Small workshops that build battery packs weld nickel strip to the ends of cylindrical cells all day, and every weld must match the last. They need a pedal-operated gantry spot welder with its own bench. One seated operator slides the pack by hand under a pair of tips carried on a bridge, and welds by foot.

The workshops run the machine themselves and pay for its repairs. Worn parts must come off with hand keys and be cheap or standard. The machine arrives in sections on a pallet, and two people put it up.

The maker is a small machine builder with its own metal workshop, building 200 a year. It has no budget for moulds or casting dies, and its press brake can't fold a deep channel. The selling price should be near €6,000, with a works cost near €3,000.

| Need | Target or limit |
|---|---|
| Cells | 18650 at 20.25 mm pitch; other lengths from 40 to 120 mm |
| Pack | up to 300 × 180 mm, every cell within reach |
| Tip position | can be set 150 mm either side of mid-bench |
| Weld current, held at its set value | 4,000 A for 2 ms; 1,500 A for 10 ms |
| Force at firing, each tip set separately | 6 to 35 N |
| Rate | 1,500 welds an hour |
| Supply | 230 V, 450 W; air at 6 bar |
| Stop button | tips rise, nothing fires, any stored charge under 2 V within 15 s |
| Load on worktop | 300 N |
| Knee room | 570 high × 550 mm wide |
| Overall size | 950 wide × 720 deep × 1,350 mm high |
| Mass | 70 kg |
| Stability, free-standing | IEC 61010-1 |

# The design

**1. What the welds demand**

- 3,600 s / 1,500 leaves 2.4 s for each weld, pack shift included.
- I estimate 3.3 mΩ round the weld loop. 4,000 A then needs 13.2 V, or 53 kW for 2 ms.
- The tips push the bridge up from 86 mm in front of its rails. That reach leaves 214 mm of worktop in front of them for a 180 mm pack.

**2. Store the energy, then meter it**

A mains transformer would draw 53 kW / 230 V = 230 A, which no 450 W connection gives. I store the charge in six 330 mF capacitors: 1.98 F, or 570 J at 24 V.

A plain switch would let the current fall as the bank empties. 4,000 A for 2 ms takes 8 C, so the voltage drops by 4 V, a sixth. Two linear MOSFET modules hold the current instead. I rate the source at 5,000 A for 2 ms (19 V left, 16.5 V needed) or 2,000 A for 10 ms. The second takes 20 C, and the 14.6 A charger replaces it in 1.4 s.

5,000 A for 2 ms every 2.4 s is 144 A rms. That is 2.9 A/mm² in 50 mm² weld cables and 2 A/mm² in copper bars of 24 × 3 mm.

**3. Source on the bridge, knees below**

Under the bench, the source would take knee room and add about 1.2 m of cable: 0.42 mΩ, or 1.7 V at 4,000 A. It goes on a 5 mm phenolic shelf behind the head. The price is a high, rearward centre of mass.

**4. A bridge that lets the head be set anywhere**

Posts and rails are 40 × 40 slotted aluminium profile. A welded steel bridge would need machined slots for the head, and the cost aim rules that out.

Both springs at their worst give 124 N. From the rails' axes, 106 mm behind the tips, that is 13 N m. One rail would have to resist it in twist, by friction at its end fixings. Two front rails, 86 mm apart, take it as a push and a pull of about 153 N each. The tips rise about 0.4 mm with the rail ends taken as hinged. This doesn't change the firing force, because the switches read spring travel.

The head's plate has two upright slots. Four M6 screws through them into T-nuts free height and side position together.

**5. Force from springs, motion from air**

Air acting directly on a tip through a 20 mm bore would need 6 N / 314 mm² = 0.2 bar, below the regulator's 0.5 bar minimum. Two servo axes break the cost aim. So one air cylinder lowers a block, and each tip has its own spring of about 1.7 N/mm.

Turning a cap preloads the spring. A flag trips an optical switch after 2 mm of plunger travel, at 5 to 40 N of spring force. The plungers travel 16 mm against a 15 mm stroke, so they never bottom.

| Motion | Needs | Has |
|---|---|---|
| Weld stroke | tips: 107 N with a 5 mm gap, 124 N with none; lift spring less the slide's own weight: 34 − 6 = 28 N; in all 135 N or 152 N | 157 N at 5 bar, 188 N at 6 bar, before seal friction; the hardest setting with no gap may need more than 5 bar |
| Slide bearing | 124 N × 48 mm from the tips and 34 N × 11.5 mm from the lift spring, to the cylinder axis, over a 32 mm block: 198 N at each end, and 23 N sideways | size 12 carriage, 3.72 kN |
| Plunger | 62 N × 22 mm over 56 mm: 24 N at each bush | two bronze bushes, 6 mm bore |
| Clamped head | 124 N | four M6 at 7 N m: 3.5 kN at friction 0.15 |

The cylinder's coupling screw floats in a T-slot, so the piston rod takes no side load. Two stop screws set the stroke.

Without air pressure the cylinder holds nothing, and the tips could drop on a finger. Slide, plungers and the ends of the weld cables weigh about 16 N. A lift spring holds them up with 24 N at the top of the stroke and 34 N at the bottom. It stands on the cylinder's bracket, round an M5 × 100 screw that is fixed in the block. During a weld the plungers and cable ends, about 10 N of this weight, rest on the pack, and only the slide's own 6 N helps the cylinder. At 4 bar its 126 N would fall short of the 135 N needed, so the air is set to 5 bar. The weld cables' stiffness isn't in this sum: the hold is to be tested with the air off.

**6. Two poles side by side**

The brass holders stand 1 mm apart. A 0.4 mm phenolic leaf on one of them keeps the poles separate if they swing. An acetal sleeve and a glass-epoxy dowel insulate each holder from its hardened steel rod. Each 3 mm copper electrode sits under a strap with two M3 screws, so the owner changes it with one key.

**7. A bench that comes apart**

Two welded side frames of 50.8 × 1.5 mm steel tube are joined by a bolted rear stretcher and two cross-beams. The beams drop into notched saddles. There is no front stretcher, which leaves the knees free. No section is longer than the 800 mm top, and two people can lift each, as the whole is about 61 kg.

The centre of mass lies only 150 mm in front of the rear legs. With feet under these legs, 589 N × 150 mm / 1,211 mm = 73 N at the top of the source would lift the front feet, and a fifth of the weight is 118 N. So an outrigger of the same tube is welded to each rear leg and sets its foot 120 mm farther back.

The top is 18 mm fibreboard under a 3 mm antistatic mat. It sags about 0.6 mm under 300 N at mid-span. The posts are screwed through steel sleeves to lugs on the frame, so their preload bypasses the fibreboard.

**8. Case and stop circuit**

The brake can't fold a deep U, so floor and far wall are one sheet, and top and near wall another. Two end panels close them.

The stop button cuts the feed of valve, gate amplifier and charging relay. The valve then lifts the head, and the relay puts 2.2 Ω across the bank.

**Making, at 200 a year**

- Frame tubes: sawn, drilled in jigs, welded, powder coated. Closed tubes have a 4 mm vent or a screw hole.
- Case, saddles and regulator bracket: laser cut and bent, with the inside radius equal to the thickness.
- Copper bars: laser cut and bent.
- Profiles and heat sink: sawn from stock sections, drilled, tapped, anodised.
- Head blocks: milled 6061 aluminium. Pocket corners of 4.2 mm suit an 8 mm cutter.
- Rods, barrels, caps, output posts: turned; the rods are hardened and ground.
- Holders and tip clamps: milled brass.
- Bezel, shelf, terminal plate: routed from sheet, as there is no mould to pay for.
- Stop-button box: printed in nylon powder.
- Bought: cylinder, guide, bushes, valve, regulator, pedal, capacitors, modules, charger, supply, fan, display, brackets.

**Cables and hoses**

- Air: 6 mm tube to the valve, two 4 mm tubes to the cylinder, in an arch with the sensor leads.
- Weld cables run under the shelf, with slack loops behind the source.
- The display and key leads have different sockets.

**Assembly and service**

1. Join the side frames with the stretcher, lay in the cross-beams, screw on the top.
2. Load the T-nuts, build the bridge with its shelf, bolt it to the lugs.
3. Fit valve and regulator.
4. Build the head on its base: rail, stops, cylinder, block, lift spring, plungers, holders. Hang it on the rails.
5. Build the capacitor bank outside the case, try it at 2 V for polarity, and slide it in. Close the source and screw it down through the shelf.
6. Pipe, wire, set 5 bar, level the tips, weld samples.

For repair, the source comes off after four M5 screws and its leads. Worn tips need one hand key. Bushes and cross pins are pressed in, which keys can't undo: this stays open until screws hold them.

**Check against the brief**

| Target | Verdict |
|---|---|
| Cells | met: tips clear packs 21 to 145 mm high by 5 mm |
| Pack | met: 214 mm in front of the tips, 187 mm under the rails and about 130 mm under the weld cables, 710 mm between posts |
| Tip position | clamps reach 211 mm left and 297 mm right; cable slack to be tested |
| Current | met on paper: 4,000 A for 2 ms leaves 20 V and needs 13.2 V, 1,500 A for 10 ms, with the bank set to 18 V, leaves 10 V and needs 5 V; the 3.3 mΩ is to be tested |
| Tip force | springs give 5 to 40 N; each plunger and its cable end add about 5 N by their weight, so 6 N at a tip leaves 1 N for the spring, with its cap turned back until the spring is slack at rest; this and bush friction, about 8% at a coefficient of 0.1, to be tested; if they take more than that 1 N, the plungers need a counter-spring |
| Rate | in time on paper: the 1.4 s recharge runs during the 0.9 s of head motion and the pack shift; not shown for long pulses, because of their heat |
| Supply | 350 W charger and 25 W supply, about 450 W with losses, to be tested; the air is set to 5 of the 6 bar |
| Stop | met while air is on and the modules and the bank's fuse, relay and resistor are sound: 2.2 Ω × 1.98 F × ln(24/2) = 11 s, or 13.6 s with 20% more capacitance and 5% more resistance |
| Worktop | met: 300 N, 0.6 mm sag; a strip 100 mm wide would carry it at 5.6 N/mm², of about 20 at breaking |
| Knee room | met: 637 × 616 mm |
| Size | met: 828 × 686 × 1,211 mm, with stop button, pedal and outriggers, mains cord aside |
| Mass | about 61 kg, estimated; to be weighed |
| Stability | met on paper: with the outriggers, 596 N × 267 mm / 1,211 mm = 131 N at the top of the source lifts the front feet; a fifth of the weight is 119 N. A 10° tilt shifts the centre by 214 mm at most, and 800 N on the top's front edge gives 60 N m against 180 N m. To be tested, as the mass and its centre are estimated; if it fails, the outriggers must grow |
| Cost | not costed; stock profile, one cylinder with springs, and no moulds serve it |

Weak spots that stay open:

- Long pulses at full rate put about 61 W into the heat sink, so the controller must slow down on its thermistor. That may miss the rate: the sink's temperature must be worked out and, if too high, the sink enlarged.
- The weld path has no fuse. The controller must check for a shorted module before each descent. A short during a weld, or a failed discharge relay, calls for a series cut-out and a second discharge path, which aren't in the model yet.

design.py (build123d, millimetres) builds the pieces and their assembly, and ends with product, the parts list, where each made piece names the folder of its shop programs. Part 1 of 5:

FILE: design.py
"""Pedal-operated gantry spot welder for packs of cylindrical cells: bench, bridge, air head and transistor power source."""
import math
from collections import namedtuple

from build123d import *


UP, DOWN, RIGHT, LEFT, BACK, FRONT = (0, 0, 1), (0, 0, -1), (1, 0, 0), (-1, 0, 0), (0, 1, 0), (0, -1, 0)
SIDES = (-1, 1)
ON = (Align.CENTER, Align.CENTER, Align.MIN)
UNDER = (Align.CENTER, Align.CENTER, Align.MAX)

# Threads and fasteners
COARSE = {2.5: 0.45, 3: 0.5, 4: 0.7, 5: 0.8, 6: 1, 8: 1.25, 10: 1.5, 12: 1.75}
CLEAR = {2.5: 2.9, 3: 3.4, 4: 4.5, 5: 5.5, 6: 6.6, 8: 9, 12: 13}
TAP_DRILL = {2.5: 2.05, 3: 2.5, 4: 3.3, 5: 4.2, 6: 5, 8: 6.8, 16: 15}
DRILL_POINT = 118
SINK = 2.24  # ISO 10642 head, in thread diameters
G18, G18_PITCH, G14, G14_PITCH = 9.728, 0.907, 13.157, 1.337  # ISO 228 pipe threads
SHEET = 1.52  # steel sheet; every bend has the sheet's thickness as its inside radius
THICK_SHEET = 1.9
PLATE_T = 7.94  # aluminium plate
WASHER_T, WIDE_WASHER_T, HEAVY_WASHER_T, TOOTHED_WASHER_T, LONG_NUT_H, THIN_NUT_H, TERMINAL_RING_T = 1.6, 2, 3, 0.5, 10, 2.5, 0.8
SMALL_WASHER_T, FOOT_WASHER_T, CONTACT_WASHER_T, SPRING_WASHER_T = 1, 1.2, 1.4, 2
CLINCH = {3: (4.2, 6.3, 1.5), 4: (5.4, 7.9, 2), 5: (6.4, 8.7, 2)}  # self-clinching nuts: shank, body, height
STANDOFF_D = 4.2  # self-clinching standoffs M2.5 and M3

# Bench
TOP_W, TOP_D, TOP_Z = 800, 600, 715
SLAB_T, MAT_T, BAND_T = 18, 3, 1.5  # fibreboard, antistatic mat, edge band
TOP_T = SLAB_T + MAT_T
UNDER_Z = TOP_Z - TOP_T
TUBE, APRON, TUBE_R = 50.8, 47.625, 3  # stock square tubes
TUBE_WALL = 1.5
FRAME_W, FRAME_D = 718, 500
LEG_X, LEG_Y = (FRAME_W - TUBE) / 2, (FRAME_D - TUBE) / 2
SPAN_X, SPAN_Y = FRAME_W - 2 * TUBE, FRAME_D - 2 * TUBE  # between the legs
FOOT_D, FOOT_H, FOOT_STUD, PLUG_HEAD, PLUG_DEEP, PLUG_GRIP = 44, 7, 25, 4, 20, 0.06
LEG_Z = FOOT_H + PLUG_HEAD
LEG_L = UNDER_Z - LEG_Z
STRETCHER_Z = 56
OUTRIGGER, STUB_L = 120, 75  # how far the rear feet stand behind their legs, and the stub of tube over each
END_PLATE, END_PLATE_T = 47.4, 7.94  # nut plates, flush in the rear stretcher
ACCESS_HOLE = 16  # lets a screw's head through a tube's first wall
SADDLE_L, SADDLE_DROP, NOTCH_W = 69, 1, 11
SADDLE_PLAY = 0.8  # for the bend's scatter and two coats of powder
SADDLE_W = APRON + SADDLE_PLAY + 2 * SHEET
APRON_L = SPAN_X - 6
APRON_PIN_D, APRON_PIN_HOLE = 6.35, 6.4  # with its 1.5 fillet weld and powder a pin is 9.5 across, and passes its notch with 1.3 to spare
APRON_PINS = [(12, 22), (31, 29)]  # from the leg, below the top
SADDLE_SCREW = 55  # from the leg
SPACER_D, SPACER_WALL, SPACER_HOLE, SPACER_L = 9.525, 1.2, 10, APRON - TUBE_WALL  # keeps that screw from crushing the apron
TOP_SCREWS = [(i * (SPAN_X / 2 - SADDLE_SCREW), j * LEG_Y) for i in SIDES for j in SIDES] + [(i * LEG_X, 0) for i in SIDES]
INSERT_PILOT, INSERT_HOLE = 9, 15
STOP_Y, STOP_Z = -100, 668  # the stop button stands out beside the top's right edge, at the seated operator's hand
STOP_BOX_W, STOP_BOX_H, STOP_BOX_L, STOP_BOX_WALL, STOP_BOX_R, STOP_BOX_EARS, STOP_BOX_SCREWS = 40, 36, 42, 3, 5, 66, 54
STOP_BUTTON_HOLE, STOP_BOX_PILOT, STOP_LEAD_HOLE, STOP_LEAD_AT = 16.4, 3.3, 4.4, (-9, 7)

# Bridge: profile 40 x 40, slot 8
PROFILE, PROFILE_R, SLOT, SLOT_LIP, SLOT_DEEP, SLOT_WIDE, SLOT_FLOOR = 40, 2, 8.2, 4.5, 12.2, 20.4, 12.2
VOID, VOID_AT = 5.5, 15.25  # the hollow corners
BRIDGE_W, BRIDGE_D = 790, 275
POST_X, FRONT_Y, REAR_Y = (BRIDGE_W - PROFILE) / 2, PROFILE / 2, BRIDGE_D - PROFILE / 2
POSTS = [(i * POST_X, y) for y in (FRONT_Y, REAR_Y) for i in SIDES]
LOWER_Z, UPPER_Z = 922, 1008  # the rails' axes
POST_CAP_T = 4
POST_FOOT, MAT_WINDOW = TOP_Z - MAT_T, PROFILE + 1  # the posts stand on the board, through windows in the mat
POST_LUG_W, POST_LUG_L, POST_LUG_T = 34, 60, 3.42  # welded to the side frames, so that the posts are bolted to steel
POST_SLEEVE_D, POST_SLEEVE_WALL, POST_SLEEVE_HOLE = 14.287, 2.4, 14.5  # takes the screw's preload past the fibreboard
PEG_SEAT, PEG_L, PEG_GRIP = 7, 8, 0.09  # the cap's peg in the reamed core
FRONT_POST_L, REAR_POST_L = UPPER_Z + PROFILE / 2 - POST_CAP_T - POST_FOOT, LOWER_Z + PROFILE / 2 - POST_FOOT
LONG_RAIL_L, CROSS_RAIL_L = BRIDGE_W - 2 * PROFILE, BRIDGE_D - 2 * PROFILE
CORE_THREAD, POST_SEAT_D, POST_SEAT = 22, 14, 13  # M8 in the core, and the head's seat in the post
CORNER_L, CORNER_W, CORNER_T, CORNER_HOLE = 40, 36, 5, 24
SHELF_T, SHELF_PLAY, SHELF_CORNER = 5, 1, 3.5
SHELF_Z = LOWER_Z + PROFILE / 2 + SHELF_T
SHELF_SCREWS = [(i * POST_X, y) for i in SIDES for y in (85, 190)] + [(i * 150, REAR_Y) for i in SIDES]
TRAVEL_STOP_X = -283  # a locked nut in the upper rail keeps the head off the regulator's tube

# Air parts
REG_X, REG_Y, REG_Z, REG_BODY, REG_NECK = -329, -30, 974, 40, 30  # filter-regulator: its ports' height
REG_SEAT, REG_UNDER, REG_NECK_H = 22, 26, 10  # from the ports up to the bracket and down to the bowl
BOWL_D, BOWL_L, BOWL_NECK = 31, 48, 6
REG_BRACKET_W, REG_BRACKET_L, REG_BRACKET_H, REG_SCREWS = 50, 52, 22, 34
REG_FITTING_H, COLLAR_H, TUBE_IN = 10, 2.2, 10
ELBOW_H, ELBOW_REACH = 16, 21
OUTLET_H, OUTLET_REACH, OUTLET_SWING = 11, 17, 35  # the valve's outlet elbows
VALVE_X, VALVE_Z = -94, 999.5  # behind the upper rail
VALVE_PLATE_W, VALVE_PLATE_H, VALVE_PLATE_SCREWS = 64, 34, 44
VALVE_PLATE_Z = UPPER_Z - 7
FLOW_SOCKET, FLOW_REACH, FLOW_LEAN = 13, 17, 35

# Head: x from its middle, y from the slotted plate's front, z above the floor
HEAD_X = 4  # where it is set on the rails
PLATE_W, PLATE_Z0, PLATE_Z1, PLATE_R = 113, 831, 1065, 4
PLATE_SLOT_X, PLATE_SLOT_W, PLATE_SLOT_END = 44, 8, 9
BASE_W, BASE_T, BASE_Z0, BASE_Z1 = 54, 11, 833, 950
BASE_SCREWS = [(i * 19, z) for i in SIDES for z in (860, 915)]
REGISTER, REGISTER_PLAY = 1, 0.1  # the steps that locate rail, carriage and bracket
RAIL_Z, CARRIAGE_Z = 898, 902
STROKE = 15
CYLINDER_Y, CYLINDER_Z, CYLINDER_E, CYLINDER_L, CYLINDER_HOLES, CYLINDER_SINK = -30, 957, 34, 39, 24, 6.5  # behind the caps
CYLINDER_PORTS, PISTON_ROD_D, PISTON_ROD_Z = (9, 30), 8, 948
PISTON_ROD_IN, PISTON_ROD_OUT = 27, 5.5  # compact cylinder 20 x 20, drawn back: its rod inside and outside the body
PISTON_ROD_L = PISTON_ROD_IN + PISTON_ROD_OUT
BRACKET_D, BRACKET_T, BRACKET_SCREW_X, ROD_HOLE = 48, 8, 20, 12
UPPER_STOP_X = 22
STOP_W, STOP_D, STOP_H, STOP_SCREW_X = 26, 25, 10, 8
RAIL_SEAT_Z = STOP_H + 2  # above the base's foot
BLOCK_W, BLOCK_BACK, BLOCK_FRONT, BLOCK_Z0, BLOCK_Z1 = 53, -22, -72, 862, 934
WINDOW_Z0, WINDOW_Z1, WINDOW_FLOOR, WINDOW_R = 876, 916, -40, 4.2
T_HEAD_W, T_HEAD_H, T_NECK_W, T_NECK_H, T_DEEP, T_R = 13, 5.1, 5.8, 4, 14, 1.7  # the coupling screw floats here
LEAD_HOLE, LEAD_Y, LEAD_Z = 6, -43.5, 883  # the force switches' leads leave here
HEAD_COVER_T, HEAD_COVER_GAP, HEAD_COVER_BACK, HEAD_COVER_SCREW = 0.91, 1, -48, (-53, 870)
PLUNGER_X, PLUNGER_Y, FIRES_AT = 15, -60, 2  # depth and firing point
PLUNGER_TRAVEL = STROKE + 1  # longer than the stroke, so that only the springs ever load the tips
ROD_D, ROD_Z0, ROD_SHOULDER, ROD_FOOT_D, ROD_TOP_D = 5.97, 818, 837, 5.05, 4.02
SEAT_Z, SEAT_D, SEAT_T, SEAT_PILOT_D, SEAT_PILOT, SEAT_BORE = 927, 11.6, 3, 8, 4, 4
COLLAR_W, COLLAR_D, COLLAR_R, COLLAR_BORE, COLLAR_PLAY = 12, 17, 4.5, 6, 0.1  # its flat side keeps the rod from turning
COLLAR_L = WINDOW_Z1 - WINDOW_Z0 - PLUNGER_TRAVEL
WINDOW_W = 2 * (PLUNGER_X + COLLAR_PLAY) + COLLAR_W
CROSS_PIN_D, CROSS_PIN_L, CROSS_PIN_WALL, CROSS_PIN_SLOT, CROSS_PIN_Z = 3, 16, 0.6, 0.36, 882
BEAM_Z, SENSOR_W, SENSOR_D, SENSOR_H, SENSOR_SLOT, SENSOR_EAR, SENSOR_EAR_T, SENSOR_HOLES = 899, 13.4, 11, 6, 5, 6.5, 3, 7
FLAG_T, FLAG_L, FLAG_H, FLAG_SCREW_Y, FLAG_SCREWS = 0.76, 12, PLUNGER_TRAVEL, 5.6, (3, 8.5)  # screws: below its top edge
FLAG_Z = BEAM_Z - FIRES_AT
SENSOR_X = PLUNGER_X - (COLLAR_W + FLAG_T) / 2
SENSOR_SCREW_Z = BEAM_Z + (SENSOR_H + SENSOR_EAR) / 2
BARREL_SEAT, BARREL_TAPPED, FINE = 10, 8, 1  # depth of its bore in the block, and the pitch of both its threads
BARREL_D, BARREL_BORE, BARREL_Z0, BARREL_Z1 = 16, 12, 926, 991
BARREL_NOSE_D, BARREL_NOSE, BARREL_THREAD = 14.6, 2.5, 10
CAP_THREAD_D, BARREL_HEAD, BARREL_TIP_D, BARREL_TIP = 18, 16, 16.6, 4
TICKS, TICK_W, TICK_DEEP = range(950, 972, 3), 0.5, 0.2  # 5 N apart, read at the cap's rim
CAP_D, CAP_Z, CAP_L, CAP_DEEP, CAP_TAPPED, CAP_CHAMFER, CAP_OUT = 23, 963, 48, 41, 38, 0.8, 30
CAP_IN = CAP_Z + CAP_DEEP - BARREL_Z1
SPRING_WIRE, SPRING_D, SPRING_COILS, SPRING_FREE = 1.3, 11, 19, 83  # 1.7 N/mm: 5 to 40 N when the switch fires
SPRING_L = CAP_Z + CAP_DEEP - SEAT_Z - SEAT_T
LIFT_X, LIFT_Y, LIFT_SCREW, LIFT_IN = 22, -41.5, 100, 10  # a long screw in the block, with the spring that holds the slide up without air
LIFT_WIRE, LIFT_D, LIFT_COILS, LIFT_FREE = 1, 8, 44, 103  # 0.67 N/mm: 24 N with the slide up, 34 N with it down
LIFT_L = BLOCK_Z1 - LIFT_IN + LIFT_SCREW - CYLINDER_Z
FLANGE_D, THRUST_T, THRUST_BORE, SLEEVE_FLANGE, SLEEVE_D, SLEEVE_PLAY, SLEEVE_BORE, SLEEVE_L = 19, 3, 5.2, 4, 8, 0.02, 5, 12.5
HOLDER_Z = ROD_SHOULDER - THRUST_T - SLEEVE_FLANGE
HOLDER_IN, HOLDER_OUT, HOLDER_H, HOLDER_FRONT, HOLDER_BACK = 0.5, 42, 13, -10, 7  # y from the rod, z from the holder's top
SLIT_Y, SLIT_W, TAB_END, PINCH_X = 1.6, 0.8, 27, 21.5
RECESS_X, RECESS_L, RECESS_W, RECESS_DEEP = 32.5, 12, 4.763, 0.8  # in the front of each arm
DOWEL_D, DOWEL_GRIP, DOWEL_L, DOWEL_Z, DOWEL_CLEAR = 2.5, 0.04, 16, -HOLDER_H / 2, 2.6  # an insulating dowel keys each holder to its rod
LEAF_T, LEAF_LAP, LEAF_R = 0.4, 1, 2  # insulates the two poles from each other
LUG_Y = (HOLDER_FRONT + SLIT_Y) / 2
ELECTRODE_X, ELECTRODE_Y, ELECTRODE_D, ELECTRODE_L, TIP_D, TIP_L, TIP_GAP = 2.3, -18, 3, 100, 1.2, 4, 5
JAW_W, JAW_TIP_W, JAW_H, JAW_GAP, GROOVE_D = 12, 7, 28, 0.6, 3.175
JAW_FACE = ELECTRODE_Y + JAW_GAP / 2
JAW_OUTLINE = [(HOLDER_IN, 0), (HOLDER_IN, -JAW_H), (JAW_TIP_W, -JAW_H), (JAW_W, -HOLDER_H), (JAW_W, 0)]
STRAP_W, STRAP_KNEE, STRAP_T, STRAP_HEEL = 11, 16, 4.8, 9
STRAP_OUTLINE = [(HOLDER_IN, 0), (HOLDER_IN, -JAW_H), (JAW_TIP_W, -JAW_H), (STRAP_W, -STRAP_KNEE), (STRAP_W, 0)]
STRAP_SCREWS = [(6.5, -5), (6.5, -16)]
LEAF_FRONT = JAW_FACE - STRAP_T - LEAF_LAP
LEAF_OUTLINE = [(LEAF_FRONT, LEAF_LAP), (LEAF_FRONT, -JAW_H - LEAF_LAP), (HOLDER_FRONT + LEAF_LAP, -JAW_H - LEAF_LAP), (HOLDER_FRONT + LEAF_LAP, -HOLDER_H - LEAF_LAP, LEAF_R),
                (HOLDER_BACK + LEAF_LAP, -HOLDER_H - LEAF_LAP), (HOLDER_BACK + LEAF_LAP, LEAF_LAP)]
GUARD_D, GUARD_L = 3.2, 9  # the resistor in each sense lead's sleeve
LUG_T, LUG_BARREL, LUG_AXIS, LUG_L, LUG_NECK, LUG_RISE, WELD_CABLE = 2.5, 13, 6.3, 20, 14, 13.5, 16

# The pack under the tips, and the pedal
CELL_D, CELL_L, CELL_PITCH, CELL_SHOULDER, PACK = 18.4, 65, 20.25, 1.2, (6, 5)
NEST_H, NEST_LIP, NEST_WINDOW, STRIP_W, STRIP_T = 9, 0.7, 14, 8, 0.15
PACK_X, PACK_Y = HEAD_X - CELL_PITCH / 2, PLUNGER_Y + ELECTRODE_Y - PLATE_T - CELL_PITCH
PACK_REACH = 290  # how far it is slid each way
STRIP_Z = TOP_Z + NEST_LIP + CELL_L
TIP_Z = STRIP_Z + STRIP_T + TIP_GAP
PEDAL_X, PEDAL_Y, PEDAL_W, PEDAL_L, PEDAL_H, PEDAL_SWING = 110, -265, 65, 100, 30, 4
PEDAL_PIVOT = (0, 34, 18)
PEDAL_CREASE, PEDAL_FALL, PEDAL_WALL = 16, 3, 2.5  # behind the crease the tread falls toward its hinge

# Power source: x from the bezel's seat, y from its middle
SOURCE_X, SOURCE_Y, SOURCE_FOOT_H = -285, 167, 14
SOURCE_Z = SHELF_Z + SOURCE_FOOT_H
CASE_L, CASE_H, CASE_SEAM, CASE_LIP = 393, 250, 0.8, 18
CASE_W = 174
WALL_Y = CASE_W / 2 - SHEET  # outside of the chassis, inside of the cover
INNER_Y = WALL_Y - SHEET
WALL_TOP = CASE_H - 4
SOURCE_FEET, SOURCE_FOOT_D = [(x, j * 52) for x in (47, 355) for j in SIDES], 38  # their screws come up through the shelf
PANEL_FLANGE, BOARD_FLANGE, PANEL_SCREW, PANEL_Z0 = 20, 120, 12, 22
PANEL_FOOT_W = 2 * (INNER_Y - 2 * SHEET)  # from bend to bend: the slit left at each lower corner is narrower than a vent
REAR_X = CASE_L - 3
SIDE_SCREWS = [(7.5, 177), (7.5, 42), (REAR_X - PANEL_SCREW, 42)]
LIP_SCREWS = [(x, CASE_H - 11) for x in (45, 196, 347)]
WALL_SCREWS = [(x, z) for x in (PANEL_SCREW, REAR_X - PANEL_SCREW) for z in (40, 215)]
FLOOR_SCREWS = [(x, j * 30) for x in (PANEL_SCREW, REAR_X - PANEL_SCREW) for j in SIDES]
VENT_W, VENT_PITCH, VENTS, VENT_L, VENT_AT = 4, 9, 12, 70, (95, 95)
BEZEL_T, BEZEL_WALL, BEZEL_R, BEZEL_LAND, BEZEL_CORNER, BEZEL_INSIDE_R = 20, 3, 4, 22, 38, 5
BEZEL_SCREWS = [(j * 73, z) for j in SIDES for z in (30, CASE_H - 30)]
SCREEN_Z, SCREEN_W, SCREEN_H, SCREEN_STANDOFF = 185, 76, 44, 8
KEY_Z, KEY_YS, KEY_HOLE, KEY_WINDOW, SCREEN_WINDOW = 115, (-39, -13, 13, 39), 12.2, (104, 26), (76, 70)
CAN_D, CAN_L, CAN_POST, CAN_POST_D, CAN_POSTS, CAN_STUD = 76, 145, 5.5, 13, 31.7, 16
CAN_XS, CAN_Y = (57, 135, 213), 39.5
CANS = [(x, j * CAN_Y) for x in CAN_XS for j in SIDES]
DECK_X0, DECK_X1, DECK_W, DECK_FOOT_W, DECK_Z = 24, 246, 128, 160, 22
DECK_SCREWS = [(x, j * 73.5) for x in (70, 200) for j in SIDES]
BUS_T, BUS_Z, BUS_W, BUS_END = 3.04, DECK_Z + CAN_L + CAN_POST, 24, 10
MINUS_Y, PLUS_Y, MINUS_W, MINUS_DROP_X = CAN_Y - CAN_POSTS / 2, CAN_Y + CAN_POSTS / 2, 66, 257
SINK_X, SINK_Y, SINK_L, SINK_W, SINK_H, SINK_BASE, SINK_FINS, SINK_FIN, SINK_FOOT = 303, 10, 80, 110, 45, 12, 6, 4, 8
SINK_Z = SHEET + SINK_H
SINK_SCREWS = [(i * 28, j * (SINK_W - SINK_FOOT) / 2) for i in SIDES for j in SIDES]
MODULE_L, MODULE_W, MODULE_H, MODULE_FLANGE, MODULE_HOLES = 94, 34, 30, 6, 80
MODULE_XS, SOURCE_POLE_Y, DRAIN_POLE_Y, GATE_Y = (SINK_X - 18, SINK_X + 18), 0, 28, -19
POLE_Z = SINK_Z + MODULE_H
POLE_SLOT = 8  # the minus bar's slots take up the scatter between bank and modules
SURGE_CLAMP = (14, 13, 12)
THERMISTOR = (0, -51)  # on the heat sink
PICKUP_Z, PICKUP_T = 128, 7.5
POST_XS, POST_Z, POST_D, POST_FLANGE_D, POST_FLANGE = (269, MODULE_XS[1]), 102, 15.9, 22, 18  # plus, minus
POST_RIM_D, POST_RIM_T, POST_RIM_SCREWS = 37, 4, [(0, j * 15) for j in SIDES]  # two screws clamp each post to the plate and take the lug screw's torque
TERMINAL_X = sum(POST_XS) / 2
TERMINAL_PLATE, TERMINAL_R, TERMINAL_T, TERMINAL_WINDOW, TERMINAL_HOLE = (122, 58), 4, 8, (97, 45), 16
TERMINAL_SCREWS = [(i * 55, k * 22) for i in SIDES for k in SIDES]
POST_SPIGOT = TERMINAL_T + 0.4  # longer than the thickest plate, so that the bar always bears on copper
TAB_Y = INNER_Y - POST_SPIGOT
DIODE_AT, DIODE_L, DIODE_W, DIODE_H, DIODE_FLANGE, DIODE_HOLES, DIODE_POLES = (314, 165), 62, 26, 14, 4, 52, 20
TUBE_LUG_T, TUBE_LUG_D, TUBE_LUG_L = 1.5, 7.6, 25  # on the diode's leads of 16 mm2
FUSES_L, FUSES_W, FUSES_H, FUSES_TAB, FUSES_PITCH = 34, 20, 11, 8, 9  # on the last plus terminal
TRAY_X0, TRAY_X1, TRAY_Y0, TRAY_Z = 24, 322, -44, 193
TRAY_SCREWS = [(x, TRAY_Z + PANEL_SCREW) for x in (45, 173, 301)]
CHARGER_AT, CHARGER, CHARGER_HOLES = (134, 18), (215, 115, 30), [(i * 75, j * 25) for i in SIDES for j in SIDES]
SUPPLY_AT, SUPPLY, SUPPLY_HOLES = (290, 28), (78, 51, 28), [(i * 27.5, 0) for i in SIDES]
BLEEDER_AT, BLEEDER_L, BLEEDER_FOOT, BLEEDER_HOLES = (300, -64), 72, 2, [(i * 20, i * 11) for i in SIDES]
RELAY_AT, RELAY, RELAY_EAR, RELAY_EAR_T, RELAY_BLADE = (308, -18), (28, 28, 25), -21, 2, 11  # hangs under the tray
RELAY_BLADES = {"bank": (-8, 8), "charger": (-8, -2), "resistor": (8, 8), "coil": (1, -9), "coil return": (9, -9)}
EARTH_STUD, PANEL_EARTH, BRIDGE_EARTH_X = (355, 32), (5, 32), 20
FAN_AT, GRILLE_PITCH, GRILLE_SLOTS, GRILLE_L, GRILLE_HUB = (35, 198), 7, 9, 20, 3
INLET_AT = (43, 67)
PCB_L, PCB_H, PCB_T, PCB_X, PCB_Z, PCB_STANDOFF, PCB_HOLE = 110, 176, 1.6, 332, 156, 8, 3.2
PCB_HOLES = [(x, j * 83) for x in (-50, 42) for j in SIDES] + [(-39, -3)]  # on the board, whose y points down
PCB_Y = PCB_STANDOFF - WALL_Y
HEADER_YS, HEADER_POLES, HEADER_PITCH, HEADER_X, HEADER_D, HEADER_H = (-38, 38), 14, 5.08, 56, 12, 8.6  # green, black
PLUG_OUT, PLUG_H, PLUG_NOSE, PLUG_WINDOW, CONTACT_GRIP = 11, 14, 8, (17, 152), 0.06
PLUG_Y = PCB_Y + PCB_T + PLUG_H / 2 - 2
HEADER_CODES, CODE_RIB = (3, 10), 1.2  # the pole at which each header has its coding rib
SOCKET_X, SOCKET_H = -48, 7  # the row of keyed sockets for the leads inside the case; no two are alike
SOCKETS = {"supply": -69, "fan": -56, "display": -39, "keys": -18, "charger": -1, "bank": 12, "current": 27, "gate": 42, "thermistor": 55}

# Drilled holes: where each starts, its way in, its diameter and depth, how it ends, its tapped length and its countersink
Drilling = namedtuple("Drilling", "at along d depth end thread sink", defaults=("through", 0, 0))


def tapped(at, along, d, thread, through=False):
    return Drilling(at, along, d, thread if through else thread + 3 * COARSE[d], "through" if through else "point", thread)


def clinched(at, along, d, t=SHEET):
    """The seat of a clinch nut, from the side that the screw comes from."""
    return Drilling(at, along, CLINCH[d][0], t)


REAR_LEG_HOLES = [Drilling((i * TUBE / 2, 0, STRETCHER_Z - LEG_Z), (-i, 0, 0), d, TUBE_WALL) for i, d in zip(SIDES, (CLEAR[8], ACCESS_HOLE))]
SIDE_RAIL_HOLES = [Drilling((0, 0, k * TUBE / 2), (0, 0, -k), d, TUBE_WALL) for k, d in zip(SIDES, (ACCESS_HOLE, CLEAR[6]))]
SIDE_RAIL_HOLES += [Drilling((TUBE / 2, STOP_Y + j * STOP_BOX_SCREWS / 2, STOP_Z - UNDER_Z + TUBE / 2), LEFT, STOP_BOX_PILOT, TUBE_WALL) for j in SIDES]
SIDE_STRETCHER_HOLES = [Drilling((0, 0, -TUBE / 2), UP, 4, TUBE_WALL)]  # vent for welding
APRON_HOLES = [Drilling((i * (SPAN_X / 2 - x), -APRON / 2, APRON / 2 - z), BACK, APRON_PIN_HOLE, APRON) for i in SIDES for x, z in APRON_PINS]
APRON_HOLES += [Drilling((i * (SPAN_X / 2 - SADDLE_SCREW), 0, k * APRON / 2), (0, 0, -k), d, TUBE_WALL) for i in SIDES for k, d in zip(SIDES, (CLEAR[6], SPACER_HOLE))]
END_PLATE_HOLES = [tapped((0, 0, END_PLATE_T), DOWN, 8, END_PLATE_T, True)]
SLAB_HOLES = [Drilling((x, y, 0), UP, INSERT_PILOT, INSERT_HOLE, "flat") for x, y in TOP_SCREWS] + [Drilling((x, y, 0), UP, POST_SLEEVE_HOLE, SLAB_T) for x, y in POSTS]
REAR_POST_HOLES, FRONT_POST_HOLES = [
    [Drilling((0, 0, 0), UP, 8, CORE_THREAD + 4, "core", CORE_THREAD)]
    + [hole for z in rails for hole in (Drilling((PROFILE / 2, 0, z - POST_FOOT), LEFT, CLEAR[8], PROFILE), Drilling((PROFILE / 2, 0, z - POST_FOOT), LEFT, POST_SEAT_D, POST_SEAT, "flat"))]
    for rails in ([LOWER_Z], [LOWER_Z, UPPER_Z])]
FRONT_POST_HOLES += [Drilling((0, 0, FRONT_POST_L), DOWN, PEG_SEAT, PEG_L + 2, "reamed")]
LONG_RAIL_HOLES = [Drilling((0, 0, i * LONG_RAIL_L / 2), (0, 0, -i), 8, CORE_THREAD + 4, "core", CORE_THREAD) for i in SIDES]
SHELF_HOLES = [Drilling((x, y, SHELF_T), DOWN, CLEAR[5], SHELF_T, sink=5 * SINK) for x, y in SHELF_SCREWS]
SHELF_HOLES += [Drilling((SOURCE_X + x, SOURCE_Y + y, SHELF_T), DOWN, CLEAR[5], SHELF_T) for x, y in SOURCE_FEET]
SHELF_OUTLINE = [(-LONG_RAIL_L / 2 + SHELF_PLAY, 0, 0), (LONG_RAIL_L / 2 - SHELF_PLAY, 0, 0), (LONG_RAIL_L / 2 - SHELF_PLAY, PROFILE + SHELF_PLAY, SHELF_CORNER), (BRIDGE_W / 2, PROFILE + SHELF_PLAY, 0),
                 (BRIDGE_W / 2, BRIDGE_D, PROFILE_R), (-BRIDGE_W / 2, BRIDGE_D, PROFILE_R), (-BRIDGE_W / 2, PROFILE + SHELF_PLAY, 0), (-LONG_RAIL_L / 2 + SHELF_PLAY, PROFILE + SHELF_PLAY, SHELF_CORNER)]

# Miniature profile rail, size 12, with a long carriage
GUIDE_L = 95  # rail length; cut to order
GUIDE_WR = 12  # rail width
GUIDE_HR = 8  # rail height
GUIDE_WAIST = 10  # rail width between the ball tracks
GUIDE_PITCH = 25  # rail holes' pitch
GUIDE_END = 5  # least distance from a rail hole to the rail's end
GUIDE_HOLE = 3.5  # rail's screw hole
GUIDE_HEAD = 6  # counterbore diameter
GUIDE_SINK = 4.5  # counterbore depth
GUIDE_H = 13  # height from the rail's underside to the carriage's top
GUIDE_GAP = 3  # carriage's height above the rail's underside
GUIDE_W = 27  # carriage width
GUIDE_LC = 45.4  # carriage length over its end caps
GUIDE_LB = 32.4  # length of its steel block
GUIDE_BX = 20  # carriage holes' pitch along the rail
GUIDE_BY = 20  # carriage holes' pitch across
GUIDE_TH = 3  # carriage holes' thread
GUIDE_DEEP = 3.5  # carriage holes' thread depth

# Flanged sintered bush
BUSH_BORE = 6  # shaft diameter
BUSH_OD = 10  # outside diameter
BUSH_L = 10  # length in all, flange included
BUSH_FLANGE = 14  # flange diameter
BUSH_T = 2  # flange thickness
BUSH_CH = 0.3  # chamfers

# T-slot nut
TNUT_L = 22  # length along the groove
TNUT_W = 13.5  # width under the lips
TNUT_B = 6.4  # thickness under the lips
TNUT_EDGE = 4  # height of the upright sides, above the bevels
TNUT_NECK = 7.8  # width of the rib that stands in the opening
TNUT_RIB = 1.2  # height of that rib
TNUT_END = 8  # from the thread's axis to the near end
TNUT_BALL = 3.5  # diameter of the sprung ball
TNUT_OUT = 1.3  # the ball stands out, pressed in by the groove's floor

# Threaded insert for wood
INSERT_L = 13  # overall length
INSERT_D = 12  # diameter over the wood thread
INSERT_LEAD = 3.5  # wood thread's pitch
INSERT_DRIVE = 4  # socket depth

# Solenoid valve 5/2
VALVE_DEEP = 8  # depth of the G1/8 ports
VALVE_BODY = 60  # length of the metal body
VALVE_TALL = 27  # the body, from port face to port face
VALVE_W = 18  # thickness
VALVE_OUTLETS = [-9.5, 9.5]  # outlets A and B along x
VALVE_SUPPLY = 0  # supply P along x
VALVE_EXHAUSTS = [-16, 16]  # exhausts R and S along x
VALVE_PILOT = 12  # length of the pilot block by the coil
VALVE_COVER = 5  # length of the block at the other end
VALVE_COIL = 26  # coil, length and height
VALVE_HOLE = 3.3  # mounting hole
VALVE_HX = 8  # mounting holes, each side of the middle
VALVE_HY = -9  # mounting holes, from the spool's axis

# Pressure gauge
GAUGE_D = 39  # outside diameter of the case
GAUGE_DEPTH = 26  # depth of the case
GAUGE_TD = 9.73  # thread diameter
GAUGE_PITCH = 0.907  # thread pitch
GAUGE_TL = 10  # length of the stud with its tip
GAUGE_TIP = 2  # length of the tip that centres the washer
GAUGE_TIPD = 4  # diameter of the tip
GAUGE_SW = 14  # across the spanner flats
GAUGE_NECK = 8  # from the thread's shoulder to the back of the case
GAUGE_REST = 135  # pointer at zero, anticlockwise from the top

# Ring terminal of the sense leads
RING_HOLE = 3.2  # hole in the ring
RING_B = 5.7  # ring's outer diameter
RING_T = 0.75  # ring thickness
RING_F = 5  # from the stud's axis to the sleeve
RING_H = 10  # sleeve length
RING_BARREL = 3.3  # barrel's outer diameter; its bore is BARREL - 2 T
RING_BARRELL = 4.8  # barrel length
RING_SLEEVE = 4.3  # sleeve diameter before crimping
RING_END = 9  # from the stud's axis to the barrel's mouth

# Fan
FAN_S = 80  # side of the square frame
FAN_T = 25  # depth of the frame
FAN_P = 71.5  # pitch of the four screw holes
FAN_HOLE = 4.3  # screw hole
FAN_FL = 4  # thickness of each of the two flanges
FAN_BORE = 76.4  # air duct's inner diameter
FAN_HUB = 35  # rotor hub's diameter
FAN_BLADES = 7  # blades
FAN_ARMS = 4  # struts that hold the motor
FAN_ARM = 3  # depth of the struts
FAN_WIRE = 1.4  # lead's outer diameter

# Mains inlet
INLET_W = 50  # overall width
INLET_H = 51.5  # overall height
INLET_CORE = 31  # width of the flange without its screw lugs
INLET_T = 3  # flange thickness
INLET_CUT_W = 27.5  # cut-out width
INLET_CUT_H = 47.5  # cut-out height
INLET_CUT_R = 2  # largest corner radius of the cut-out
INLET_SCREWS = [-20, 20]  # screws from the middle, along x
INLET_SCREW = 3.4  # screw hole, countersunk for M3
INLET_INLET_Y = -13.5  # middle of the inlet from the middle of the cut-out
INLET_FUSE_Y = 0.3  # middle of the fuse drawer
INLET_SWITCH_Y = 14  # middle of the switch
INLET_TILT = 9  # the rocker's tilt to either side
INLET_BEHIND = 24  # depth of the body behind the panel's outside
INLET_TAB = 4.8  # tab width, 0.8 thick
INLET_TAB_L = 8  # tab length

# Display
LCD_W = 93  # width of the board
LCD_H = 70  # height of the board
LCD_PCB = 1.6  # thickness of the board
LCD_HX = 88  # screw holes, apart along x
LCD_HY = 65  # screw holes, apart along y
LCD_HOLE = 3  # screw hole
LCD_BEZEL_W = 83  # metal frame, width
LCD_BEZEL_H = 50  # metal frame, height
LCD_FRONT = 7.6  # metal frame's face over the board
LCD_VIEW_W = 72  # viewing area, width
LCD_VIEW_H = 40  # viewing area, height
LCD_CELL_W = 66.5  # width of the field of dots
LCD_CELL_H = 33.2  # height of the field of dots
LCD_PINS = 20  # holes in the pin row, 2.54 apart
LCD_PIN_X = -40  # pin 1, from the middle
LCD_PIN_Y = 32.5  # pin row, from the middle
LCD_BACK = 3.6  # depth behind the board's front face

# Keys
KEY_BARREL = 12  # barrel thread, major diameter
KEY_HEAD = 14  # head diameter
KEY_HEAD_H = 1.5  # head height
KEY_BUTTON = 9  # button diameter
KEY_RAISE = 0.3  # how far the button stands above the head
KEY_THREAD_L = 12  # threaded length behind the panel's front
KEY_DEPTH = 18  # depth behind the panel's front, without the tabs
KEY_TABS = 5  # tabs, apart
KEY_TAB_L = 5  # tab length

# Stop button
ESTOP_D = 16  # threaded body in the hole
ESTOP_COLLAR = 20  # collar diameter
ESTOP_COLLAR_H = 5  # collar height
ESTOP_HEAD = 30  # mushroom head diameter
ESTOP_HEAD_H = 14  # head height
ESTOP_RISE = 27  # head's top above the panel
ESTOP_TRAVEL = 4  # travel to the latch
ESTOP_PANEL = 2  # panel thickness that it is drawn for
ESTOP_MAX_PANEL = 3.5  # thickest panel
ESTOP_NUT = 20  # fixing ring diameter
ESTOP_NUT_H = 4  # fixing ring height
ESTOP_DEEP = 28  # depth behind the panel's front, without solder tabs
ESTOP_BLOCK_W = 8.8  # width of one contact block
ESTOP_BLOCK_L = 17.8  # length of the contact blocks
ESTOP_BLOCKS = 2  # contact blocks side by side
ESTOP_TERM_W = 2.8  # solder tab's width
ESTOP_TERM_T = 0.5  # solder tab's thickness
ESTOP_TERM_L = 6  # solder tab's length

PLATE_HOLES = [Drilling((x, PLATE_T, z - PLATE_Z0), FRONT, CLEAR[5], PLATE_T, sink=5 * SINK) for x, z in BASE_SCREWS]
RAIL_SCREWS = [RAIL_Z + (k - 1.5) * GUIDE_PITCH for k in range(4)]
CARRIAGE_SCREWS = [(i * GUIDE_BY / 2, CARRIAGE_Z + k * GUIDE_BX / 2) for i in SIDES for k in SIDES]
CARRIAGE_Y = REGISTER - BASE_T - GUIDE_H
BASE_FACE_HOLES = ([tapped((0, REGISTER - BASE_T, z - BASE_Z0), BACK, 3, BASE_T - REGISTER, True) for z in RAIL_SCREWS]
                   + [tapped((x, -BASE_T, z - BASE_Z0), BACK, 5, BASE_T, True) for x, z in BASE_SCREWS]
                   + [tapped((i * STOP_SCREW_X, -BASE_T, STOP_H / 2), BACK, 4, BASE_T, True) for i in SIDES])
BASE_END_HOLES = [tapped((i * BRACKET_SCREW_X, -BASE_T / 2, BASE_Z1 - BASE_Z0), DOWN, 5, 11) for i in SIDES]
CYLINDER_SCREWS = [(i * CYLINDER_HOLES / 2, CYLINDER_Y + j * CYLINDER_HOLES / 2) for i in SIDES for j in SIDES]
BRACKET_HOLES = ([Drilling((0, CYLINDER_Y, 0), UP, ROD_HOLE, BRACKET_T), tapped((UPPER_STOP_X, CYLINDER_Y, 0), UP, 5, BRACKET_T, True),
                   Drilling((LIFT_X, LIFT_Y, 0), UP, LIFT_D - 2 * LIFT_WIRE, BRACKET_T)]
                 + [tapped((x, y, 0), UP, 4, BRACKET_T, True) for x, y in CYLINDER_SCREWS]
                 + [Drilling((i * BRACKET_SCREW_X, -BASE_T / 2, REGISTER), UP, CLEAR[5], BRACKET_T - REGISTER) for i in SIDES])
STOP_FACE_HOLES = [Drilling((i * STOP_SCREW_X, -STOP_D, STOP_H / 2), BACK, CLEAR[4], STOP_D) for i in SIDES]
STOP_TOP_HOLES = [tapped((0, CYLINDER_Y + BASE_T, STOP_H), DOWN, 5, STOP_H, True)]
BLOCK_H = BLOCK_Z1 - BLOCK_Z0
SENSOR_SCREWS = [i * SENSOR_X + k * SENSOR_HOLES / 2 for i in SIDES for k in SIDES]
BLOCK_BACK_HOLES = [Drilling((x, CARRIAGE_Y, z - BLOCK_Z0), FRONT, CLEAR[3], CARRIAGE_Y - WINDOW_FLOOR) for x, z in CARRIAGE_SCREWS]
BLOCK_TOP_HOLES = [hole for i in SIDES for hole in (Drilling((i * PLUNGER_X, PLUNGER_Y, BLOCK_H), DOWN, BARREL_D, BARREL_SEAT, "flat", BARREL_TAPPED),
                                                    Drilling((i * PLUNGER_X, PLUNGER_Y, BLOCK_H), DOWN, BUSH_OD, BLOCK_H, "reamed"))]
BLOCK_TOP_HOLES += [tapped((LIFT_X, LIFT_Y, BLOCK_H), DOWN, 5, LIFT_IN + 1)]
BLOCK_JIG_HOLES = ([tapped((x, WINDOW_FLOOR, SENSOR_SCREW_Z - BLOCK_Z0), BACK, 2.5, 6.5) for x in SENSOR_SCREWS]
                   + [tapped((i * BLOCK_W / 2, HEAD_COVER_SCREW[0], HEAD_COVER_SCREW[1] - BLOCK_Z0), (-i, 0, 0), 3, 6.5) for i in SIDES]
                   + [Drilling((-BLOCK_W / 2, LEAD_Y, LEAD_Z - BLOCK_Z0), RIGHT, LEAD_HOLE, (BLOCK_W - WINDOW_W) / 2 + 1)])
ROD_L = SEAT_Z + SEAT_T + SEAT_PILOT - ROD_Z0
ROD_HOLES = [Drilling((0, -ROD_D / 2, z - ROD_Z0), BACK, d, ROD_D, "reamed") for z, d in ((CROSS_PIN_Z, CROSS_PIN_D), (HOLDER_Z + DOWEL_Z, DOWEL_D))]
SLEEVE_HOLES = [Drilling((0, -SLEEVE_D / 2, DOWEL_Z), BACK, DOWEL_CLEAR, SLEEVE_D)]
COLLAR_FACE_HOLES = [Drilling((0, -COLLAR_D / 2, CROSS_PIN_Z - WINDOW_Z0), BACK, CROSS_PIN_D, COLLAR_D, "reamed")]
COLLAR_TOP_HOLES = [Drilling((0, 0, COLLAR_L), DOWN, COLLAR_BORE, COLLAR_L, "reamed")]
COLLAR_JIG_HOLES = [tapped((COLLAR_W / 2, FLAG_SCREW_Y, FLAG_Z - z - WINDOW_Z0), LEFT, 2.5, COLLAR_W, True) for z in FLAG_SCREWS]
VALVE_PLATE_HOLES = ([Drilling((i * VALVE_PLATE_SCREWS / 2, PLATE_T, UPPER_Z - VALVE_PLATE_Z), FRONT, CLEAR[5], PLATE_T, sink=5 * SINK) for i in SIDES]
                     + [tapped((i * VALVE_HX, PLATE_T, VALVE_Z + VALVE_HY - VALVE_PLATE_Z), FRONT, 3, PLATE_T, True) for i in SIDES])
CHASSIS_SEATS = [clinched((x, WALL_Y, z), FRONT, 3) for x, z in LIP_SCREWS] + [clinched((BLEEDER_AT[0] + x, BLEEDER_AT[1] + y, SHEET), DOWN, 3) for x, y in BLEEDER_HOLES]
FOOT_SEATS = [clinched((x, y, 0), UP, 5) for x, y in SOURCE_FEET]
DIODE_SEATS = [clinched((DIODE_AT[0] + i * DIODE_HOLES / 2, INNER_Y, DIODE_AT[1]), BACK, 4) for i in SIDES]
FRONT_PANEL_SEATS, REAR_PANEL_SEATS = [
    [clinched((x - x0, INNER_Y, z), FRONT, 3) for x, z in WALL_SCREWS if abs(x - x0) < PANEL_FLANGE]
    + [clinched((x - x0, -WALL_Y, z), BACK, 3) for x, z in SIDE_SCREWS if abs(x - x0) < PANEL_FLANGE]
    + [clinched((x - x0, y, SHEET), UP, 3) for x, y in FLOOR_SCREWS if abs(x - x0) < PANEL_FLANGE] for x0 in (0, REAR_X)]
REAR_PANEL_SEATS += [clinched((0, INLET_AT[0] + y, INLET_AT[1]), LEFT, 3) for y in INLET_SCREWS]
BEZEL_HOLES = [Drilling((0, y, z), LEFT, 2.8, 14, "point") for y, z in BEZEL_SCREWS]
BEZEL_FACE_HOLES = [Drilling((BEZEL_WALL - BEZEL_T, y, KEY_Z), LEFT, KEY_HOLE, BEZEL_WALL) for y in KEY_YS]
DECK_SEATS = [clinched((x - DECK_X0, y, 0), UP, 4, THICK_SHEET) for x, y in DECK_SCREWS]
TRAY_SEATS = [clinched((x - TRAY_X0, INNER_Y, z - TRAY_Z), FRONT, 3) for x, z in TRAY_SCREWS] + [clinched((RELAY_AT[0] + RELAY_EAR - TRAY_X0, RELAY_AT[1], 0), UP, 3)]
MINUS_BAR_HOLES = [tapped((MINUS_DROP_X + BUS_T, 0, PICKUP_Z - BUS_Z), LEFT, 3, BUS_T, True)]
HEAT_SINK_HOLES = ([tapped((x - SINK_X, j * MODULE_HOLES / 2, SINK_H), DOWN, 5, SINK_BASE, True) for x in MODULE_XS for j in SIDES]
                   + [tapped((x, y, 0), UP, 4, 9) for x, y in SINK_SCREWS] + [tapped((*THERMISTOR, SINK_H), DOWN, 3, 7)])
TERMINAL_HOLES = ([Drilling((x - TERMINAL_X, 0, 0), FRONT, TERMINAL_HOLE, TERMINAL_T) for x in POST_XS] + [tapped((x, 0, z), FRONT, 3, TERMINAL_T, True) for x, z in TERMINAL_SCREWS]
                  + [tapped((post + x - TERMINAL_X, 0, z), FRONT, 4, TERMINAL_T, True) for post in POST_XS for x, z in POST_RIM_SCREWS])
POST_RIM_HOLES = [Drilling((x, y, 0), UP, CLEAR[4], POST_RIM_T) for x, y in POST_RIM_SCREWS]


def at(x, y, z, up=UP, along=None):
    """A place, with the piece's z toward up and its x toward along."""
    return Location(Plane((x, y, z), along or (BACK if abs(up[0]) > 0.9 else RIGHT), up))


def facing_front(y):
    """A sketch plane at y, on which x runs right and z up; it looks to the front."""
    return Plane.XZ.offset(-y)


def drill(holes):
    """Cuts drilled and tapped holes into the piece that is being built."""
    for hole in holes:
        core = TAP_DRILL[hole.d] if hole.thread else hole.d
        with Locations(at(*hole.at, hole.along)):
            Cylinder(core / 2, hole.depth, align=ON, mode=Mode.SUBTRACT)
            if hole.thread:
                Cylinder(hole.d / 2, hole.thread, align=ON, mode=Mode.SUBTRACT)
            if hole.sink:
                Cone(hole.sink / 2, 0, hole.sink / 2, align=ON, mode=Mode.SUBTRACT)
            if hole.end == "point":
                with Locations((0, 0, hole.depth)):
                    Cone(core / 2, 0, core / 2 / math.tan(math.radians(DRILL_POINT / 2)), align=ON, mode=Mode.SUBTRACT)


def pierce(plane, spots, d, through):
    """Round holes at spots on a plane, through so much to each side of it."""
    with BuildSketch(plane) as holes:
        with Locations(*spots):
            Circle(d / 2)
    extrude(holes.sketch, amount=through, both=True, mode=Mode.SUBTRACT)


def outline(plane, corners):
    """A sketch through corners (x, y) or (x, y, radius)."""
    with BuildSketch(plane) as sketch:
        Polygon(*[corner[:2] for corner in corners], align=None)
        for x, y, *radius in corners:
            if any(radius):
                fillet(sketch.vertices().sort_by_distance((x, y, 0))[0], radius[0])
    return sketch.sketch


def folded(plane, corners, t):
    """The section of a sheet whose middle runs through corners, each a square bend."""
    ways = [(Vector(b) - Vector(a)).normalized() for a, b in zip(corners, corners[1:])]
    sides = {1: [], -1: []}
    for k, corner in enumerate(corners):
        before, after = ways[max(k - 1, 0)], ways[min(k, len(ways) - 1)]
        turn = round(before.cross(after).Z)
        way = before + after if turn else after
        for side, points in sides.items():
            points.append((corner[0] - side * way.Y * t / 2, corner[1] + side * way.X * t / 2, abs(turn) * t * (1 if turn == side else 2)))
    return outline(plane, sides[-1] + sides[1][::-1])


def turned(profile):
    """A half section (diameter, z) to revolve about z."""
    return outline(Plane.XZ, [(d / 2, z) for d, z in profile])


def tube_section(plane, size):
    with BuildSketch(plane) as section:
        RectangleRounded(size, size, TUBE_R)
        RectangleRounded(size - 2 * TUBE_WALL, size - 2 * TUBE_WALL, TUBE_R - TUBE_WALL, mode=Mode.SUBTRACT)
    return section.sketch


def quarters(points):
    """Points, repeated at each quarter turn."""
    return [[(x * c - y * s, x * s + y * c, *rest) for x, y, *rest in points] for c, s in ((1, 0), (0, 1), (-1, 0), (0, -1))]


SLOT_HALF = [(PROFILE / 2, -SLOT / 2), (PROFILE / 2 - SLOT_LIP, -SLOT / 2), (PROFILE / 2 - SLOT_LIP, -SLOT_WIDE / 2),
             (PROFILE / 2 - SLOT_DEEP + (SLOT_WIDE - SLOT_FLOOR) / 2, -SLOT_WIDE / 2), (PROFILE / 2 - SLOT_DEEP, -SLOT_FLOOR / 2)]
PROFILE_OUTLINE = sum(quarters(SLOT_HALF + [(x, -y) for x, y in SLOT_HALF[::-1]] + [(PROFILE / 2, PROFILE / 2, PROFILE_R)]), [])
PROFILE_VOIDS = quarters([(VOID_AT + i * VOID / 2, VOID_AT + j * VOID / 2) for i, j in ((-1, -1), (1, -1), (1, 1), (-1, 1))])

def profile_section():
    with BuildSketch() as section:
        add(outline(Plane.XY, PROFILE_OUTLINE))
        for void in PROFILE_VOIDS:
            Polygon(*void, align=None, mode=Mode.SUBTRACT)
        Circle(TAP_DRILL[8] / 2, mode=Mode.SUBTRACT)
    return section.sketch


# The bench
def make_front_leg():
    with BuildPart() as leg:
        extrude(tube_section(Plane.XY, TUBE), amount=LEG_L)
    return leg.part


def make_rear_leg():
    with BuildPart() as leg:
        add(make_front_leg())
        drill(REAR_LEG_HOLES)
    return leg.part


def make_side_rail():
    with BuildPart() as rail:
        extrude(tube_section(Plane.XZ, TUBE), amount=SPAN_Y / 2, both=True)
        drill(SIDE_RAIL_HOLES)
    return rail.part


def make_side_stretcher():
    with BuildPart() as stretcher:
        extrude(tube_section(Plane.XZ, TUBE), amount=SPAN_Y / 2, both=True)
        drill(SIDE_STRETCHER_HOLES)
    return stretcher.part


def make_outrigger():
    with BuildPart() as outrigger:
        extrude(tube_section(Plane.XZ, TUBE), amount=(OUTRIGGER - TUBE) / 2, both=True)
        drill(SIDE_STRETCHER_HOLES)
    return outrigger.part


def make_foot_stub():
    with BuildPart() as stub:
        extrude(tube_section(Plane.XY, TUBE), amount=STUB_L)
    return stub.part


def make_rear_stretcher():
    with BuildPart() as stretcher:
        extrude(tube_section(Plane.YZ, TUBE), amount=SPAN_X / 2, both=True)
    return stretcher.part


def make_end_plate():
    with BuildPart() as plate:
        with BuildSketch():
            RectangleRounded(END_PLATE, END_PLATE, TUBE_R)
        extrude(amount=END_PLATE_T)
        drill(END_PLATE_HOLES)
    return plate.part


def make_apron():
    with BuildPart() as apron:
        extrude(tube_section(Plane.YZ, APRON), amount=APRON_L / 2, both=True)
        drill(APRON_HOLES)
    return apron.part


def make_apron_pin():
    with BuildPart() as pin:
        Cylinder(APRON_PIN_D / 2, SADDLE_W)
    return pin.part


def make_apron_spacer():
    with BuildPart() as spacer:
        Cylinder(SPACER_D / 2, SPACER_L, align=UNDER)
        Hole(SPACER_D / 2 - SPACER_WALL)
    return spacer.part


def make_saddle():
    side, floor = (SADDLE_W - SHEET) / 2, -APRON - SHEET / 2
    with BuildPart() as saddle:
        extrude(folded(Plane.YZ, [(-side, -SADDLE_DROP), (-side, floor), (side, floor), (side, -SADDLE_DROP)], SHEET), amount=SADDLE_L, dir=RIGHT)
        with BuildSketch(Plane.XZ):  # the apron's pins drop into these
            for x, z in APRON_PINS:
                with Locations((x, 0)):
                    SlotCenterToCenter(2 * z, NOTCH_W, rotation=90)
        extrude(amount=TUBE, both=True, mode=Mode.SUBTRACT)
        pierce(Plane.XY.offset(floor), [(SADDLE_SCREW, 0)], CLEAR[6], SHEET)
    return saddle.part


def make_post_lug():
    frame = FRAME_W / 2 - POST_X
    with BuildPart() as lug:
        extrude(outline(Plane.XY, [(frame, -POST_LUG_L / 2), (frame + POST_LUG_W, -POST_LUG_L / 2, 8), (frame + POST_LUG_W, POST_LUG_L / 2, 8), (frame, POST_LUG_L / 2)]), amount=POST_LUG_T, dir=UP)
        Hole(CLEAR[8] / 2)
    return lug.part


def make_post_sleeve():
    with BuildPart() as sleeve:
        Cylinder(POST_SLEEVE_D / 2, SLAB_T, align=ON)
        Hole(POST_SLEEVE_D / 2 - POST_SLEEVE_WALL)
    return sleeve.part


def make_stop_box():  # its open end lies on the side rail, at z = 0
    wall = STOP_BOX_WALL
    with BuildPart() as box:
        with BuildSketch():
            RectangleRounded(STOP_BOX_W, STOP_BOX_H, STOP_BOX_R)
        extrude(amount=STOP_BOX_L)
        fillet(box.edges().group_by(Axis.Z)[-1], 2)
        with BuildSketch():
            RectangleRounded(STOP_BOX_EARS, STOP_BOX_H, STOP_BOX_R)
        extrude(amount=wall)
        with BuildSketch():
            RectangleRounded(STOP_BOX_W - 2 * wall, STOP_BOX_H - 2 * wall, STOP_BOX_R - wall)
        extrude(amount=STOP_BOX_L - wall, mode=Mode.SUBTRACT)
        pierce(Plane.XY.offset(STOP_BOX_L), [(0, 0)], STOP_BUTTON_HOLE, wall)
        pierce(Plane.XY, [(i * STOP_BOX_SCREWS / 2, 0) for i in SIDES], CLEAR[4], wall)
        pierce(Plane.YZ.offset(STOP_BOX_W / 2), [STOP_LEAD_AT], STOP_LEAD_HOLE, wall)
    return box.part


def make_top_board():
    with BuildPart() as board:
        Box(TOP_W - 2 * BAND_T, TOP_D - 2 * BAND_T, SLAB_T, align=ON)
        drill(SLAB_HOLES)
    return board.part


def make_mat():
    with BuildPart() as mat:
        Box(TOP_W - 2 * BAND_T, TOP_D - 2 * BAND_T, MAT_T, align=ON)
        with BuildSketch():
            with Locations(*POSTS):
                RectangleRounded(MAT_WINDOW, MAT_WINDOW, PROFILE_R)
        extrude(amount=MAT_T, mode=Mode.SUBTRACT)
    return mat.part


def make_long_edge_band():
    with BuildPart() as band:
        Box(TOP_W, BAND_T, TOP_T)
    return band.part


def make_short_edge_band():
    with BuildPart() as band:
        Box(TOP_D - 2 * BAND_T, BAND_T, TOP_T)
    return band.part


# The bridge
def make_front_post():
    with BuildPart() as post:
        extrude(profile_section(), amount=FRONT_POST_L, dir=UP)
        drill(FRONT_POST_HOLES)
    return post.part


def make_rear_post():
    with BuildPart() as post:
        extrude(profile_section(), amount=REAR_POST_L, dir=UP)
        drill(REAR_POST_HOLES)
    return post.part


def make_long_rail():
    with BuildPart() as rail:
        extrude(profile_section(), amount=LONG_RAIL_L / 2, both=True)
        drill(LONG_RAIL_HOLES)
    return rail.part


def make_cross_rail():
    with BuildPart() as rail:
        extrude(profile_section(), amount=CROSS_RAIL_L / 2, both=True)
    return rail.part


def make_shelf():
    with BuildPart() as shelf:
        extrude(outline(Plane.XY, SHELF_OUTLINE), amount=SHELF_T, dir=UP)
        drill(SHELF_HOLES)
    return shelf.part


def make_regulator_bracket():
    t = THICK_SHEET
    with BuildPart() as bracket:
        extrude(folded(Plane.YZ, [(-REG_BRACKET_L, t / 2), (-t / 2, t / 2), (-t / 2, REG_BRACKET_H)], t), amount=REG_BRACKET_W / 2, both=True)
        fillet(bracket.edges().filter_by(Axis.Z).group_by(Axis.Y)[0], REG_BRACKET_W / 2 - 1)
        fillet(bracket.edges().filter_by(Axis.Y).group_by(Axis.Z)[-1], 7)
        pierce(Plane.XY, [(0, REG_Y)], REG_NECK + 0.5, t)
        pierce(Plane.XZ, [(i * REG_SCREWS / 2, UPPER_Z - REG_Z - REG_SEAT) for i in SIDES], CLEAR[6], t)
    return bracket.part


def make_valve_plate():
    with BuildPart() as plate:
        with BuildSketch(Plane.XZ):
            RectangleRounded(VALVE_PLATE_W, VALVE_PLATE_H, PLATE_R)
        extrude(amount=-PLATE_T)
        drill(VALVE_PLATE_HOLES)
    return plate.part


# The head
def make_slotted_plate():
    high = PLATE_Z1 - PLATE_Z0
    with BuildPart() as plate:
        with BuildSketch(Plane.XZ):
            with Locations((0, high / 2)):
                RectangleRounded(PLATE_W, high, PLATE_R)
                with GridLocations(2 * PLATE_SLOT_X, 0, 2, 1):
                    SlotOverall(high - 2 * PLATE_SLOT_END, PLATE_SLOT_W, rotation=90, mode=Mode.SUBTRACT)
        extrude(amount=-PLATE_T)
        drill(PLATE_HOLES)
    return plate.part


def make_head_base():
    with BuildPart() as base:
        Box(BASE_W, BASE_T, BASE_Z1 - BASE_Z0, align=(Align.CENTER, Align.MAX, Align.MIN))
        with BuildSketch(facing_front(-BASE_T)):  # the rail's seat runs out at the top
            with Locations((0, BASE_Z1 - BASE_Z0)):
                RectangleRounded(GUIDE_WR + REGISTER_PLAY, 2 * (BASE_Z1 - BASE_Z0 - RAIL_SEAT_Z), WINDOW_R)
        extrude(amount=-REGISTER, mode=Mode.SUBTRACT)
        drill(BASE_FACE_HOLES + BASE_END_HOLES)
    return base.part


def make_cylinder_bracket():
    with BuildPart() as bracket:
        Box(BASE_W, BRACKET_D, BRACKET_T, align=(Align.CENTER, Align.MAX, Align.MIN))
        Box(BASE_W, BASE_T, REGISTER, align=(Align.CENTER, Align.MAX, Align.MIN), mode=Mode.SUBTRACT)
        drill(BRACKET_HOLES)
    return bracket.part


def make_stop_block():
    with BuildPart() as block:
        Box(STOP_W, STOP_D, STOP_H, align=(Align.CENTER, Align.MAX, Align.MIN))
        drill(STOP_FACE_HOLES + STOP_TOP_HOLES)
    return block.part
